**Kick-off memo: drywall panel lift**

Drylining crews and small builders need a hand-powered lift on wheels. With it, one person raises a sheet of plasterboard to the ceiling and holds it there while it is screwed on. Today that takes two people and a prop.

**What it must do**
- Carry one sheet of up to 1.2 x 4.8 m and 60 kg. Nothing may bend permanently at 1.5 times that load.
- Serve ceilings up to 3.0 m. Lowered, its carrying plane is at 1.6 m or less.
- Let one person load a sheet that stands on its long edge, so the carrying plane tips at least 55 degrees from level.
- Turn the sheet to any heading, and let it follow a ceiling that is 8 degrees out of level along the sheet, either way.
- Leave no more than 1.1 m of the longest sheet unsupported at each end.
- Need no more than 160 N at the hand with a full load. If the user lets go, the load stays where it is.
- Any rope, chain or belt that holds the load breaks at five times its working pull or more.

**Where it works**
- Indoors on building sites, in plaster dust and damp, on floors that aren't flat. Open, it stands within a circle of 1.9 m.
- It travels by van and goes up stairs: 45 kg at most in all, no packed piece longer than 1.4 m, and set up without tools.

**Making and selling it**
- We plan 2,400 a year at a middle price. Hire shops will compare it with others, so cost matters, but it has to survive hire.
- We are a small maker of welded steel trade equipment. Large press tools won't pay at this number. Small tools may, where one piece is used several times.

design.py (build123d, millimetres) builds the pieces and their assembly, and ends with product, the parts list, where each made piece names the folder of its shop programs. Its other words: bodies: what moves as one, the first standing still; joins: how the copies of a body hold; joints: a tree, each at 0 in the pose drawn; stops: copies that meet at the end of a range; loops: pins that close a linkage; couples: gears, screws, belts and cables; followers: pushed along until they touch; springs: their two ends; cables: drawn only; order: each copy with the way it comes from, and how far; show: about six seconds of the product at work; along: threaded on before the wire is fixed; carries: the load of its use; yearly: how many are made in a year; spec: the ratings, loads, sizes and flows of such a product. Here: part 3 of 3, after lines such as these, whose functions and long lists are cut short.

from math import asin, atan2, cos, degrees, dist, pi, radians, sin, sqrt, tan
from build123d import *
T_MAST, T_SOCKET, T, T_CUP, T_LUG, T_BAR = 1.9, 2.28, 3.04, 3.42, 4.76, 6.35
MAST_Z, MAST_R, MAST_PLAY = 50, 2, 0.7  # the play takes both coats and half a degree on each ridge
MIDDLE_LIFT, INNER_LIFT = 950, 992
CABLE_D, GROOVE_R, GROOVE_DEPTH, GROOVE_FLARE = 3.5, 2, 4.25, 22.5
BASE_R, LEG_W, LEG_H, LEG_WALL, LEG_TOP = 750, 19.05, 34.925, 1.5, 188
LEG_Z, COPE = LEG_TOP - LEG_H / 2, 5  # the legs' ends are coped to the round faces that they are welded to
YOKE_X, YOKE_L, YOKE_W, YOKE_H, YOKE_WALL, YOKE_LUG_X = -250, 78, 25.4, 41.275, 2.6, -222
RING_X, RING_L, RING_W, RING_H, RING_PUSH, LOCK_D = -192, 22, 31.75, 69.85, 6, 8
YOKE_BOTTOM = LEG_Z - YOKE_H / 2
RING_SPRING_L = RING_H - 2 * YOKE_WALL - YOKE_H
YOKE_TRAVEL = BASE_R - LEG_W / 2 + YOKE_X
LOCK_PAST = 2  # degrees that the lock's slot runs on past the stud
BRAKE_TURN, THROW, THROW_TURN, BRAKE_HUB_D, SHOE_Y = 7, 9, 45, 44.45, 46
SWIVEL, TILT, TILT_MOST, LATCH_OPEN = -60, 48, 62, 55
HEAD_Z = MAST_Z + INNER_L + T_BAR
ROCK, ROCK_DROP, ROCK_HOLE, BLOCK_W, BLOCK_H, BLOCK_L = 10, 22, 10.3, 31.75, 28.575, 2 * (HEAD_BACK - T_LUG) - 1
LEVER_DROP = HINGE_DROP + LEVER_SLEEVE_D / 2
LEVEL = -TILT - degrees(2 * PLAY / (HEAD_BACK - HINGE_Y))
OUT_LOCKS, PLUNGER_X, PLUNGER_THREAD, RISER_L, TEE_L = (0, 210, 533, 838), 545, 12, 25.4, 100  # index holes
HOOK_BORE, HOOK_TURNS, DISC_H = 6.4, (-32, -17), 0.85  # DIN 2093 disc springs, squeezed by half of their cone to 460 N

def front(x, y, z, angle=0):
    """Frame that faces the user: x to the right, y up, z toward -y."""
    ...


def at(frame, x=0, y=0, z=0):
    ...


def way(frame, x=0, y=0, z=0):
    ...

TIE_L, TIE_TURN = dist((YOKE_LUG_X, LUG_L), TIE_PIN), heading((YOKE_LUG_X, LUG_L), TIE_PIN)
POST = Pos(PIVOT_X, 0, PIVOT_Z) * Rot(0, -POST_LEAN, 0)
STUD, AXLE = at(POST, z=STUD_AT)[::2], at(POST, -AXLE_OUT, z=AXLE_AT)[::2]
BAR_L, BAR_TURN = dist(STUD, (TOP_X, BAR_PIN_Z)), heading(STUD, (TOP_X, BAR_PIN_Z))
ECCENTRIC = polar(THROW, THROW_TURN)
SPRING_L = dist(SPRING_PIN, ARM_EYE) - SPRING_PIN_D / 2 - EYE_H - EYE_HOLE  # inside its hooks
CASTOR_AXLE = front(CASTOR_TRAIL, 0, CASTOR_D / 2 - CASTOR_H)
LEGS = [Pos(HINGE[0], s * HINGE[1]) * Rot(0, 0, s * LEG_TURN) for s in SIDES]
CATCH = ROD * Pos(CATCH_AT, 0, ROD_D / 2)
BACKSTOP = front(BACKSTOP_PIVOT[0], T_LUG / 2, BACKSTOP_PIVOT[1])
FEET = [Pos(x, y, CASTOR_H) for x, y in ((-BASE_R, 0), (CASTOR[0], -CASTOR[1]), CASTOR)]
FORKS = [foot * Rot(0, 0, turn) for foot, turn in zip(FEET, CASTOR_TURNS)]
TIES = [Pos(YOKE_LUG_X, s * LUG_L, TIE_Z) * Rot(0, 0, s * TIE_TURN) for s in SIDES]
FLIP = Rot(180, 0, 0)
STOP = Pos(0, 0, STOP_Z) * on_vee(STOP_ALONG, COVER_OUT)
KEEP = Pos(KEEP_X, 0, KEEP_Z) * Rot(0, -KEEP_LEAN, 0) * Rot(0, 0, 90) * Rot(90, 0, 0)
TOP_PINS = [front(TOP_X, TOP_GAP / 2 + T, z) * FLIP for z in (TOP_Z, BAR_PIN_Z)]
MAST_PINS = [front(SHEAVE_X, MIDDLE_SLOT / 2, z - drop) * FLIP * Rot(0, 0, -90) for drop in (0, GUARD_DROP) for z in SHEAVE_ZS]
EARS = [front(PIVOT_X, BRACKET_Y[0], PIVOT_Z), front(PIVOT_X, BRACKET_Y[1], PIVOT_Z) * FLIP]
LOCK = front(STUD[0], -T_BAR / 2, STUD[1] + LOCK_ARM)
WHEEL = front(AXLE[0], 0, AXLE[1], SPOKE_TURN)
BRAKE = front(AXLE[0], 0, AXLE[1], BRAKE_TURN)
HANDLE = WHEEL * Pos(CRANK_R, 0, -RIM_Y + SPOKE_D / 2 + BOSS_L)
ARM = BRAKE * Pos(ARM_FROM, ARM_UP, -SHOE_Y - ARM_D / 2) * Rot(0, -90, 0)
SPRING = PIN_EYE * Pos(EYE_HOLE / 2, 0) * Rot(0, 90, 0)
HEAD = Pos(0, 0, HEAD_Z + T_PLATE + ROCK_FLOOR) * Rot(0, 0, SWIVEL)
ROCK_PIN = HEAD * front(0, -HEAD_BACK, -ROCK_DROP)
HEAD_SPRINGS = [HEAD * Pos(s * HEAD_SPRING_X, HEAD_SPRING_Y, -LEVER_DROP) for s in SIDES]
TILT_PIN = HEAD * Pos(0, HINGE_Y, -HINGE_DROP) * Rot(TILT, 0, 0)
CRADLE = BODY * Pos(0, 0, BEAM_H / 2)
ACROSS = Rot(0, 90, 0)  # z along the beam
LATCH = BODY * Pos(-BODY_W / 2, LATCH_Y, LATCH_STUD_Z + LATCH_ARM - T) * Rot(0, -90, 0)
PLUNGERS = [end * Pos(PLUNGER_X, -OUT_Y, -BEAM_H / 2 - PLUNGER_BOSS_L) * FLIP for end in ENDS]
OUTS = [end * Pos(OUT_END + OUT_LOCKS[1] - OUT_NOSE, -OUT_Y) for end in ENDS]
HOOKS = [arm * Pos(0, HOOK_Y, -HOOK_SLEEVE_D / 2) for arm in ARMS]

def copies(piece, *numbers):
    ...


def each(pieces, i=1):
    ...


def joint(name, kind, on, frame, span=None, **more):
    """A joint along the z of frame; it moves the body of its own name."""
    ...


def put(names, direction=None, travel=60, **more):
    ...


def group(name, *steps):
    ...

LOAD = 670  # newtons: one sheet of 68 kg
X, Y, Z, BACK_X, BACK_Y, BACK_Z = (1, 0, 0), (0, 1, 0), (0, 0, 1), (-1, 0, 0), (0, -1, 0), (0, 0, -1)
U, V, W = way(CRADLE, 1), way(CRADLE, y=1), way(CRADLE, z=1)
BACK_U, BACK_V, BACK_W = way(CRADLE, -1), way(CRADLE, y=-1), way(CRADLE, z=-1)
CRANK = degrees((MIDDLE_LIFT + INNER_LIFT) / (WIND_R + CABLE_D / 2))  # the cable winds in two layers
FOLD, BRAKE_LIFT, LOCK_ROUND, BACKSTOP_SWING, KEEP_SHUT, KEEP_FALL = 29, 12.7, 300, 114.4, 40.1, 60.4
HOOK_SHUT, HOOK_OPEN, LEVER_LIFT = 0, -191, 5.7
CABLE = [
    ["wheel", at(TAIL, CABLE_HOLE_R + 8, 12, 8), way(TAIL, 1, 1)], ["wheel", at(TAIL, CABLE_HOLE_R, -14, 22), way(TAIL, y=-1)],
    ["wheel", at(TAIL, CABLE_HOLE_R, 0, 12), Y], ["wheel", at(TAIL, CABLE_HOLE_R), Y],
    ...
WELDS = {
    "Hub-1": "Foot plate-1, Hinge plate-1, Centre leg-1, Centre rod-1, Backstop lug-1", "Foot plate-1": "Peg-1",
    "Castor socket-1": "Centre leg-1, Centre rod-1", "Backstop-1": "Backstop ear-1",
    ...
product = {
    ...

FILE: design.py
    "bodies": {
        "frame": ["Hub-1"],
        **{f"leg {i}": each("Outer leg, Outer rod, Tie stud, Tie clip", i) + each("Castor socket, Castor head", i + 1)
           + copies("Lug", i, i + 2) for i in (1, 2)},
        **{f"tie {i}": each("Tie arm", i) for i in (1, 2)},
        **{f"castor {i}": each("Castor fork", i) for i in (1, 2, 3)},
        **{f"castor wheel {i}": each("Castor wheel, Castor tyre", i) for i in (1, 2, 3)},
        "yoke": ["Yoke-1"] + copies("Lug", 5, 6) + copies("Hinge screw", 1, 2) + copies("Hinge nut", 5, 6),
        "ring": each("Release ring, Lock pin, Ring spring") + copies("Guide pin", 1, 2, 3),
        "backstop": ["Backstop-1", "Backstop ear-1", *copies("Backstop tip", 1, 2)],
        "catch": ["Backstop catch-1"],
        "top sheave": ["Top sheave-1"],
        "retaining hook": ["Retaining hook-1"],
        "middle": each("Middle section, Rope guard") + [copy for i in (1, 2, 3, 4) for copy in each("Pocket cheek, Mast pin, Mast split pin", i)],
        **{f"sheave {i}": each("Mast sheave", i) for i in (1, 2)},
        "inner": each("Inner section, Anchor, Cable stop, Keep lug, Mast socket, Socket plate"),
        "post": each("Post, Post fork, Fork web, Post cap, Winch bracket, Bar stud, Stud washer, Stud nut, Brake hub, "
                     "Spring pin, Spring eye, Brake spring, Axle sleeve, Axle bolt, Axle washer, Axle nut"),
        "bar": each("Slide bar, Lock screw, Lock nut"),
        "lock": ["Bar lock-1"],
        "brake": each("Brake shoe, Shoe bush, Brake lining, Brake arm, Brake grip") + ["Spring eye-2"],
        "wheel": each("Core, Bush, Cup, Rim, Handle boss, Handle spindle, Rope clip") + each("Bush, Cup", 2) + copies("Spoke", 1, 2, 3),
        "handle": ["Handle grip-1"],
        "swivel": each("Head plate, Head post, Rock block"),
        "rock": each("Head, Bulkhead, Latch stud, Rock pin, Rock washer, Rock split pin, Head spring") + each("Bulkhead, Head spring", 2),
        "centring": each("Centring lever, Lever sleeve, Spring peg") + ["Spring peg-2"],
        "tilt": each("Tilt body, Beam, Divider, Tilt pin, Tilt washer, Tilt split pin, Latch screw") + ["Lock nut-2"]
        + [copy for i in (1, 2) for copy in each("Tilt cheek, Gusset, Arm socket, Plunger boss, Plunger body, Crossarm, "
                                                 "Wedge plate, Spring tab, Hook sleeve, Hook screw, Hook nut", i)]
        + [copy for i in (1, 2, 3, 4) for copy in each("Tab rivet, Hook washer, Hook spring, End cap", i)],
        "latch": ["Latch-1"],
        **{f"plunger {i}": each("Plunger pin", i) for i in (1, 2)},
        **{f"outrigger {i}": each("Outrigger, Riser, Tee", i) + copies("End cap", 2 * i + 3, 2 * i + 4) for i in (1, 2)},
        **{f"hook {i}": each("Panel hook", i) for i in (1, 2)}},
    # Castor stems, stop screw, handle stud and plungers go in with thread-locker, which no join names
    "joins": [
        *[[one, other, "weld"] for one, others in WELDS.items() for other in others.split(", ")],
        ["Mast floor-1", "Foot plate-1", "rests"], ["Brake lining-1", "Brake shoe-1", "glue"],
        ["Post cap-1", "Post-1", "press"], ["Brake grip-1", "Brake arm-1", "press"], ["Shoe bush-1", "Brake shoe-1", "press"],
        *[join for i in (1, 2) for join in ([f"Bush-{i}", "Core-1", "press"], [f"Backstop tip-{i}", "Backstop-1", "press"])],
        *[[f"Spring tab-{i}", f"Arm socket-{i}", "snap"] for i in (1, 2)],
        *[[f"End cap-{i + 1}", tube, "press"] for i, tube in enumerate(copies("Crossarm", 1, 1, 2, 2) + copies("Tee", 1, 1, 2, 2))]],
    "joints": [
        joint("yoke", "slide", "frame", Pos(RING_X, 0, LEG_Z) * Rot(0, -90, 0), [0, YOKE_TRAVEL], after={"ring": RING_PUSH},
              holds_by=["Lock pin-1", "Centre leg-1"]),
        joint("ring", "slide", "yoke", Pos(RING_X, 0, LEG_Z) * FLIP, [0, RING_PUSH]),
        *[joint(f"leg {i + 1}", "hinge", "frame", leg * Pos(0, 0, LEG_TOP)) for i, leg in enumerate(LEGS)],
        *[joint(f"tie {i + 1}", "hinge", "yoke", tie) for i, tie in enumerate(TIES)],
        *[joint(f"castor {i + 1}", "hinge", on, FEET[i]) for i, on in enumerate(("frame", "leg 1", "leg 2"))],
        *[joint(f"castor wheel {i + 1}", "hinge", f"castor {i + 1}", fork * CASTOR_AXLE) for i, fork in enumerate(FORKS)],
        joint("catch", "hinge", "frame", CATCH, holds_by=["Catch screw-1", "Backstop catch-1"]),
        joint("backstop", "hinge", "frame", BACKSTOP * FLIP, [0, BACKSTOP_SWING], after={"catch": 90},
              holds_by=["Friction washer-1", "Backstop ear-1"]),
        joint("top sheave", "hinge", "frame", TOP_PINS[0]),
        joint("retaining hook", "hinge", "frame", KEEP * ACROSS, [-KEEP_FALL, KEEP_SHUT], holds_by="hand"),
        joint("middle", "slide", "frame", Pos(0, 0, MAST_Z), [0, MIDDLE_LIFT]),
        joint("inner", "slide", "middle", Pos(0, 0, MAST_Z), [0, INNER_LIFT]),
        *[joint(f"sheave {i + 1}", "hinge", "middle", pin) for i, pin in enumerate(MAST_PINS[:2])],
        joint("post", "hinge", "frame", EARS[1], [0, FOLD], after={"lock": 150}, holds_by=["Bar lock-1", "Bar stud-1"]),
        joint("bar", "hinge", "frame", TOP_PINS[1]),
        joint("lock", "hinge", "bar", LOCK, [-LOCK_PAST, LOCK_ROUND], holds_by=["Lock screw-1", "Bar lock-1"]),
        joint("brake", "hinge", "post", BRAKE * Pos(*ECCENTRIC, -SHOE_Y) * FLIP, [0, BRAKE_LIFT]),
        # The brake holds against the load only, and slips while about 135 N at the handle cranks it up
        joint("wheel", "hinge", "post", WHEEL * FLIP, [0, CRANK], holds_by=["Brake lining-1", "Cup-2"]),
        joint("handle", "hinge", "wheel", HANDLE),
        joint("swivel", "hinge", "inner", Pos(0, 0, HEAD_Z), lifts_off=True),
        joint("rock", "hinge", "swivel", ROCK_PIN, [-ROCK, ROCK], holds_by=["Centring lever-1", "Head plate-1"]),
        joint("centring", "hinge", "rock", TILT_PIN * ACROSS, [0, LEVER_LIFT]),
        joint("tilt", "hinge", "rock", TILT_PIN * ACROSS, [LEVEL, TILT_MOST - TILT], holds_by="hand"),
        joint("latch", "hinge", "tilt", LATCH, [0, LATCH_OPEN], after={"tilt": LEVEL}, holds_by=["Lock nut-2", "Latch-1"]),
        *[joint(f"plunger {i + 1}", "slide", "tilt", seat, [0, 5]) for i, seat in enumerate(PLUNGERS)],
        *[joint(f"outrigger {i + 1}", "slide", "tilt", out * ACROSS, [-OUT_LOCKS[1], OUT_LOCKS[-1] - OUT_LOCKS[1]], comes_out=True,
                after={f"plunger {i + 1}": 5}, holds_by=each("Plunger pin, Outrigger", i + 1)) for i, out in enumerate(OUTS)],
        # Two disc springs press each hook's eyes on the bare ends of its sleeve, which grip with ten times the hook's moment
        *[joint(f"hook {i + 1}", "hinge", "tilt", hook * ACROSS, [HOOK_OPEN - turn, HOOK_SHUT - turn],
                holds_by=each("Hook sleeve, Panel hook", i + 1)) for i, (hook, turn) in enumerate(zip(HOOKS, HOOK_TURNS))]],
    "stops": [{"joint": name, "at": value, "between": pair.split(", ")} for name, value, pair in [
        ("yoke", YOKE_TRAVEL, "Yoke-1, Castor socket-1"), ("ring", 0, "Release ring-1, Yoke-1"),
        ("ring", RING_PUSH, "Guide pin-1, Yoke-1"),
        ("backstop", BACKSTOP_SWING, "Backstop ear-1, Hub-1"),
        ("retaining hook", -KEEP_FALL, "Retaining hook-1, Sheave cheek-1"),
        ("retaining hook", KEEP_SHUT, "Retaining hook-1, Head post-1"),
        ("middle", 0, "Middle section-1, Mast floor-1"), ("middle", MIDDLE_LIFT, "Pocket cheek-2, Stop screw-1"),
        ("inner", 0, "Inner section-1, Mast floor-1"), ("inner", INNER_LIFT, "Anchor-1, Mast pin-4"),
        ("post", 0, "Bar stud-1, Slide bar-1"), ("post", FOLD, "Slide bar-1, Cover-1"), ("lock", -LOCK_PAST, "Bar lock-1, Bar stud-1"),
        ("brake", 0, "Brake lining-1, Cup-2"), ("brake", BRAKE_LIFT, "Brake shoe-1, Spring pin-1"),
        ("tilt", LEVEL, "Tilt body-1, Head-1"), ("tilt", TILT_MOST - TILT, "Tilt body-1, Head-1"),
        ("rock", -ROCK, "Head-1, Head plate-1"), ("rock", ROCK, "Head-1, Head plate-1"),
        ("latch", 0, "Latch-1, Beam-1"), ("latch", LATCH_OPEN, "Latch-1, Latch stud-1"),
        *[(f"outrigger {i}", -OUT_LOCKS[1], f"Riser-{i}, Beam-1") for i in (1, 2)],
        *[(f"hook {i + 1}", HOOK_OPEN - turn, f"Panel hook-{i + 1}, End cap-{2 * i + 2}") for i, turn in enumerate(HOOK_TURNS)]]],
    "loops": [
        *[{"between": [f"tie {i + 1}", f"leg {i + 1}"], "at": at(tie, TIE_L), "axis": Z} for i, tie in enumerate(TIES)],
        {"between": ["bar", "post"], "type": "slot", "at": (STUD[0], 0, STUD[1]), "axis": Y, "along": way(front(0, 0, 0, BAR_TURN), 1)}],
    "couples": [{"follows": name, "drive": "wheel", "ratio": lift / CRANK, "cable": True}
                for name, lift in (("middle", MIDDLE_LIFT), ("inner", INNER_LIFT))],
    "followers": [{"joint": "centring", "between": ["Centring lever-1", "Head plate-1"], "toward": -1}],
    "springs": [
        *[{"copy": f"Head spring-{i + 1}", "from": ["centring", at(seat)], "to": ["rock", at(seat, z=LEVER_DROP - T)]}
          for i, seat in enumerate(HEAD_SPRINGS)],
        {"copy": "Ring spring-1", "from": ["yoke", (RING_X, 0, YOKE_BOTTOM + YOKE_H)],
         "to": ["ring", (RING_X, 0, YOKE_BOTTOM + YOKE_H + RING_SPRING_L)]},
        {"copy": "Brake spring-1", "from": ["post", at(SPRING)], "to": ["brake", at(SPRING, z=SPRING_L)]}],
    "cables": [{"d": CABLE_D, "finish": "zinc steel", "through": CABLE}],
    # Each weldment is coated before anything is screwed, pressed or pinned to it, the captive yoke with its leg
    "order": [
        group("yoke", put("Yoke-1"), put("Lug-5", BACK_Z), put("Lug-6", BACK_Z), put("Release ring-1", X),
              put("Guide pin-1, Guide pin-2", BACK_Y, 20), put("Guide pin-3", Z, 20)),
        put("Foot plate-1"), put("Peg-1", Z), put("Hub-1", Z, 200), put("Hinge plate-1", BACK_X),
        put("Centre leg-1", BACK_X), put("Centre rod-1", BACK_X),
        put("@yoke", BACK_X, 700), put("Castor socket-1", BACK_X),
        put("Backstop lug-1", BACK_X), put("Lock pin-1", BACK_Z, 20),
        group("backstop", put("Backstop-1"), put("Backstop ear-1", Z)), put("@backstop", path=[(0, 0, 57), (0, -120, 0)]),
        put("Friction washer-1", Z, 20), put("Backstop screw-1", BACK_Y, 20), put("Backstop nut-1", Y, 15),
        put("Ring spring-1", BACK_X), put("Backstop tip-1, Backstop tip-2", BACK_Z),
        put("Backstop catch-1", way(CATCH, z=1), 20), put("Catch screw-1", way(CATCH, z=1), 20), put("Catch nut-1", way(CATCH, z=-1), 20),
        *[step for i, out in ((1, way(LEGS[0], 1)), (2, way(LEGS[1], 1))) for step in (
            group(f"leg {i}", put(f"Outer leg-{i}"), put(f"Lug-{i}", Z), put(f"Tie stud-{i}", BACK_Z),
                  put(f"Castor socket-{i + 1}", out), put(f"Outer rod-{i}", BACK_Z), put(f"Lug-{i + 2}", BACK_Z)),
            put(f"@leg {i}", out), put(f"Tie arm-{i}", BACK_Z, 20), put(f"Tie clip-{i}", out, 20))],
        put(", ".join(copies("Leg screw", 1, 2, 3, 4) + copies("Hinge screw", 1, 2)), Z, 25),
        put(", ".join(copies("Hinge nut", 1, 2, 3, 4, 5, 6)), BACK_Z, 20),
        *[put(", ".join(each("Castor head, Castor fork, Castor wheel, Castor tyre", i)), BACK_Z) for i in (1, 2, 3)],
        group("housing", put("Housing-1"), put("Cover-1", BACK_X), put("Mast floor-1", BACK_Z), put("Stop pad-1", way(STOP, z=1)),
              put("Pocket spacer-1, Pocket spacer-2", BACK_X), put("Pocket-1", BACK_X),
              put("Bracket stay-1", BACK_Y), put("Bracket brace-1", Y), put("Post bracket-1", BACK_X),
              put("Sheave cheek-1", BACK_Y), put("Sheave cheek-2", Y)),
        put("@housing", Z, 220),
        group("inner", put("Inner section-1"), put("Anchor-1", BACK_Z, 100), put("Socket plate-1", Z, 100), put("Mast socket-1", Z),
              put("Keep lug-1", BACK_X)),
        group("sections", put("Middle section-1"), put("Pocket cheek-1, Pocket cheek-2, Pocket cheek-3, Pocket cheek-4", BACK_X),
              put("Rope guard-1", Z), put("@inner", Z, 1250), put("Cable stop-1", BACK_Z, 100), put("Mast sheave-1, Mast sheave-2", BACK_X),
              put(", ".join(copies("Mast pin", 1, 2, 3, 4)), Y), put(", ".join(copies("Mast split pin", 1, 2, 3, 4)), BACK_X, 25)),
        put("@sections", Z, 1200), put("Stop screw-1", way(STOP, z=1)), put("Retaining hook-1", BACK_X),
        put("Top sheave-1", BACK_X, 80),
        group("post", put("Post-1"), put("Post fork-1", way(POST, z=-1)), put("Fork web-1", way(POST, z=-1)),
              put("Bar stud-1", BACK_Y, 80), put("Winch bracket-1", Y), put("Brake hub-1, Spring pin-1", BACK_Y),
              put("Spring eye-1", BACK_Y)),
        put("@post", way(POST, z=1)), put("Hinge screw-3", BACK_Y), put("Hinge screw-4", Y),
        put("Hinge nut-7", Y, 15), put("Hinge nut-8", BACK_Y, 15), put("Post cap-1", way(POST, z=1)),
        put("Slide bar-1", path=[(0, -1, 0), (-60, 0, -45)]),
        put("Top pin-1, Top pin-2", Y, 30), put("Top washer-1, Top washer-2", BACK_Y),
        put("Top split pin-1, Top split pin-2", Z, 25),
        put("Bar lock-1", BACK_Y), put("Lock screw-1", BACK_Y), put("Lock nut-1", Y, 14),
        put("Stud washer-1", BACK_Y), put("Stud nut-1", BACK_Y),
        group("brake", put("Brake shoe-1"), put("Brake arm-1", Y), put("Spring eye-2", BACK_Z), put("Shoe bush-1", Y),
              put("Brake lining-1", X), put("Brake grip-1", way(ARM, z=1), 100)),
        put("@brake", BACK_Y), put("Brake spring-1", BACK_X),
        put("Axle bolt-1", Y, 140), put("Axle sleeve-1", BACK_Y, 140),
        group("wheel", put("Core-1"), put("Cup-1", BACK_Y), put("Cup-2", Y), put("Spoke-1, Spoke-2, Spoke-3", BACK_Y), put("Rim-1", Y),
              put("Handle boss-1", BACK_Y), put("Bush-1", BACK_Y), put("Bush-2", Y)),
        put("@wheel", BACK_Y, 140), put("Axle washer-1", BACK_Y), put("Axle nut-1", BACK_Y), put("Rope clip-1", BACK_Y),
        put("Handle spindle-1, Handle grip-1", BACK_Y),
        group("swivel", put("Head plate-1"), put("Rock block-1", Z), put("Head post-1", BACK_Z)),
        group("head", put("Head-1"), put("Bulkhead-1, Bulkhead-2", BACK_Z), put("Latch stud-1", BACK_U)),
        put("@swivel", Z, 110), put("@head", Z),
        put("Rock pin-1", way(HEAD, y=-1), 150), put("Rock washer-1", way(HEAD, y=1), 20), put("Rock split pin-1", BACK_Z, 25),
        # The head's springs are squeezed onto their lever in a fixture, and pushed in with it
        group("lever", put("Centring lever-1"), put("Lever sleeve-1", Z), put("Spring peg-1, Spring peg-2", Z),
              put("Head spring-1, Head spring-2", Z)),
        put("@lever", way(HEAD, y=-1), 80),
        group("beam", put("Beam-1"), put("Divider-1", U, 1150), put("Arm socket-1, Arm socket-2", W),
              put("Plunger boss-1, Plunger boss-2", BACK_W), put("Tilt body-1", BACK_W), put("Tilt cheek-1, Tilt cheek-2", BACK_W),
              put("Latch screw-1", BACK_U), put("Gusset-1, Gusset-2", BACK_V)),
        put("@beam", W, 120), put("Tilt pin-1", BACK_U, 80), put("Tilt washer-1", U),
        put("Tilt split pin-1", BACK_V, 25), put("Latch-1", BACK_U, 20), put("Lock nut-2", BACK_U, 20),
        *[step for i, out in ((1, U), (2, BACK_U)) for step in (
            group(f"outrigger {i}", put(f"Outrigger-{i}"), put(f"Riser-{i}", W), put(f"Tee-{i}", W)),
            put(f"@outrigger {i}", out, 950), put(f"Plunger body-{i}, Plunger pin-{i}", BACK_W),
            group(f"crossarm {i}", put(f"Crossarm-{i}"), put(f"Wedge plate-{i}, Hook sleeve-{i}", BACK_W), put(f"Spring tab-{i}", BACK_W),
                  put(f"Tab rivet-{2 * i - 1}, Tab rivet-{2 * i}", BACK_W)),
            put(f"@crossarm {i}", path=[way(CRADLE, y=100), way(CRADLE, z=60)]), put(f"Panel hook-{i}", BACK_W))],
        put("Hook washer-1, Hook washer-3", BACK_U), put("Hook washer-2, Hook washer-4", U),
        put("Hook spring-1, Hook spring-3", BACK_U), put("Hook spring-2, Hook spring-4", U),
        put("Hook screw-1, Hook screw-2", U), put("Hook nut-1, Hook nut-2", BACK_U),
        put(", ".join(copies("End cap", 1, 5, 8, 3)), V), put(", ".join(copies("End cap", 2, 6, 7, 4)), BACK_V)],
    "show": [
        {"move": {"hook 1": HOOK_OPEN - HOOK_TURNS[0], "hook 2": HOOK_OPEN - HOOK_TURNS[1]}, "seconds": 0.6},
        {"move": {"tilt": LEVEL}, "seconds": 0.8}, {"move": {"latch": LATCH_OPEN}, "seconds": 0.3},
        {"move": {"wheel": CRANK}, "seconds": 3, "steady": True},
        {"move": {"brake": BRAKE_LIFT, "wheel": 0}, "seconds": 1.8}, {"move": {"brake": 0}, "seconds": 0.2}],
    "carries": [{"on": ["Crossarm-1", "Crossarm-2"], "newtons": LOAD}],
    "spec": {"work": [{"drive": "wheel", "by": "arm", "out": name, "travel": lift, "newtons": LOAD}
                      for name, lift in (("inner", INNER_LIFT), ("middle", MIDDLE_LIFT))], "grams": 40000},
}
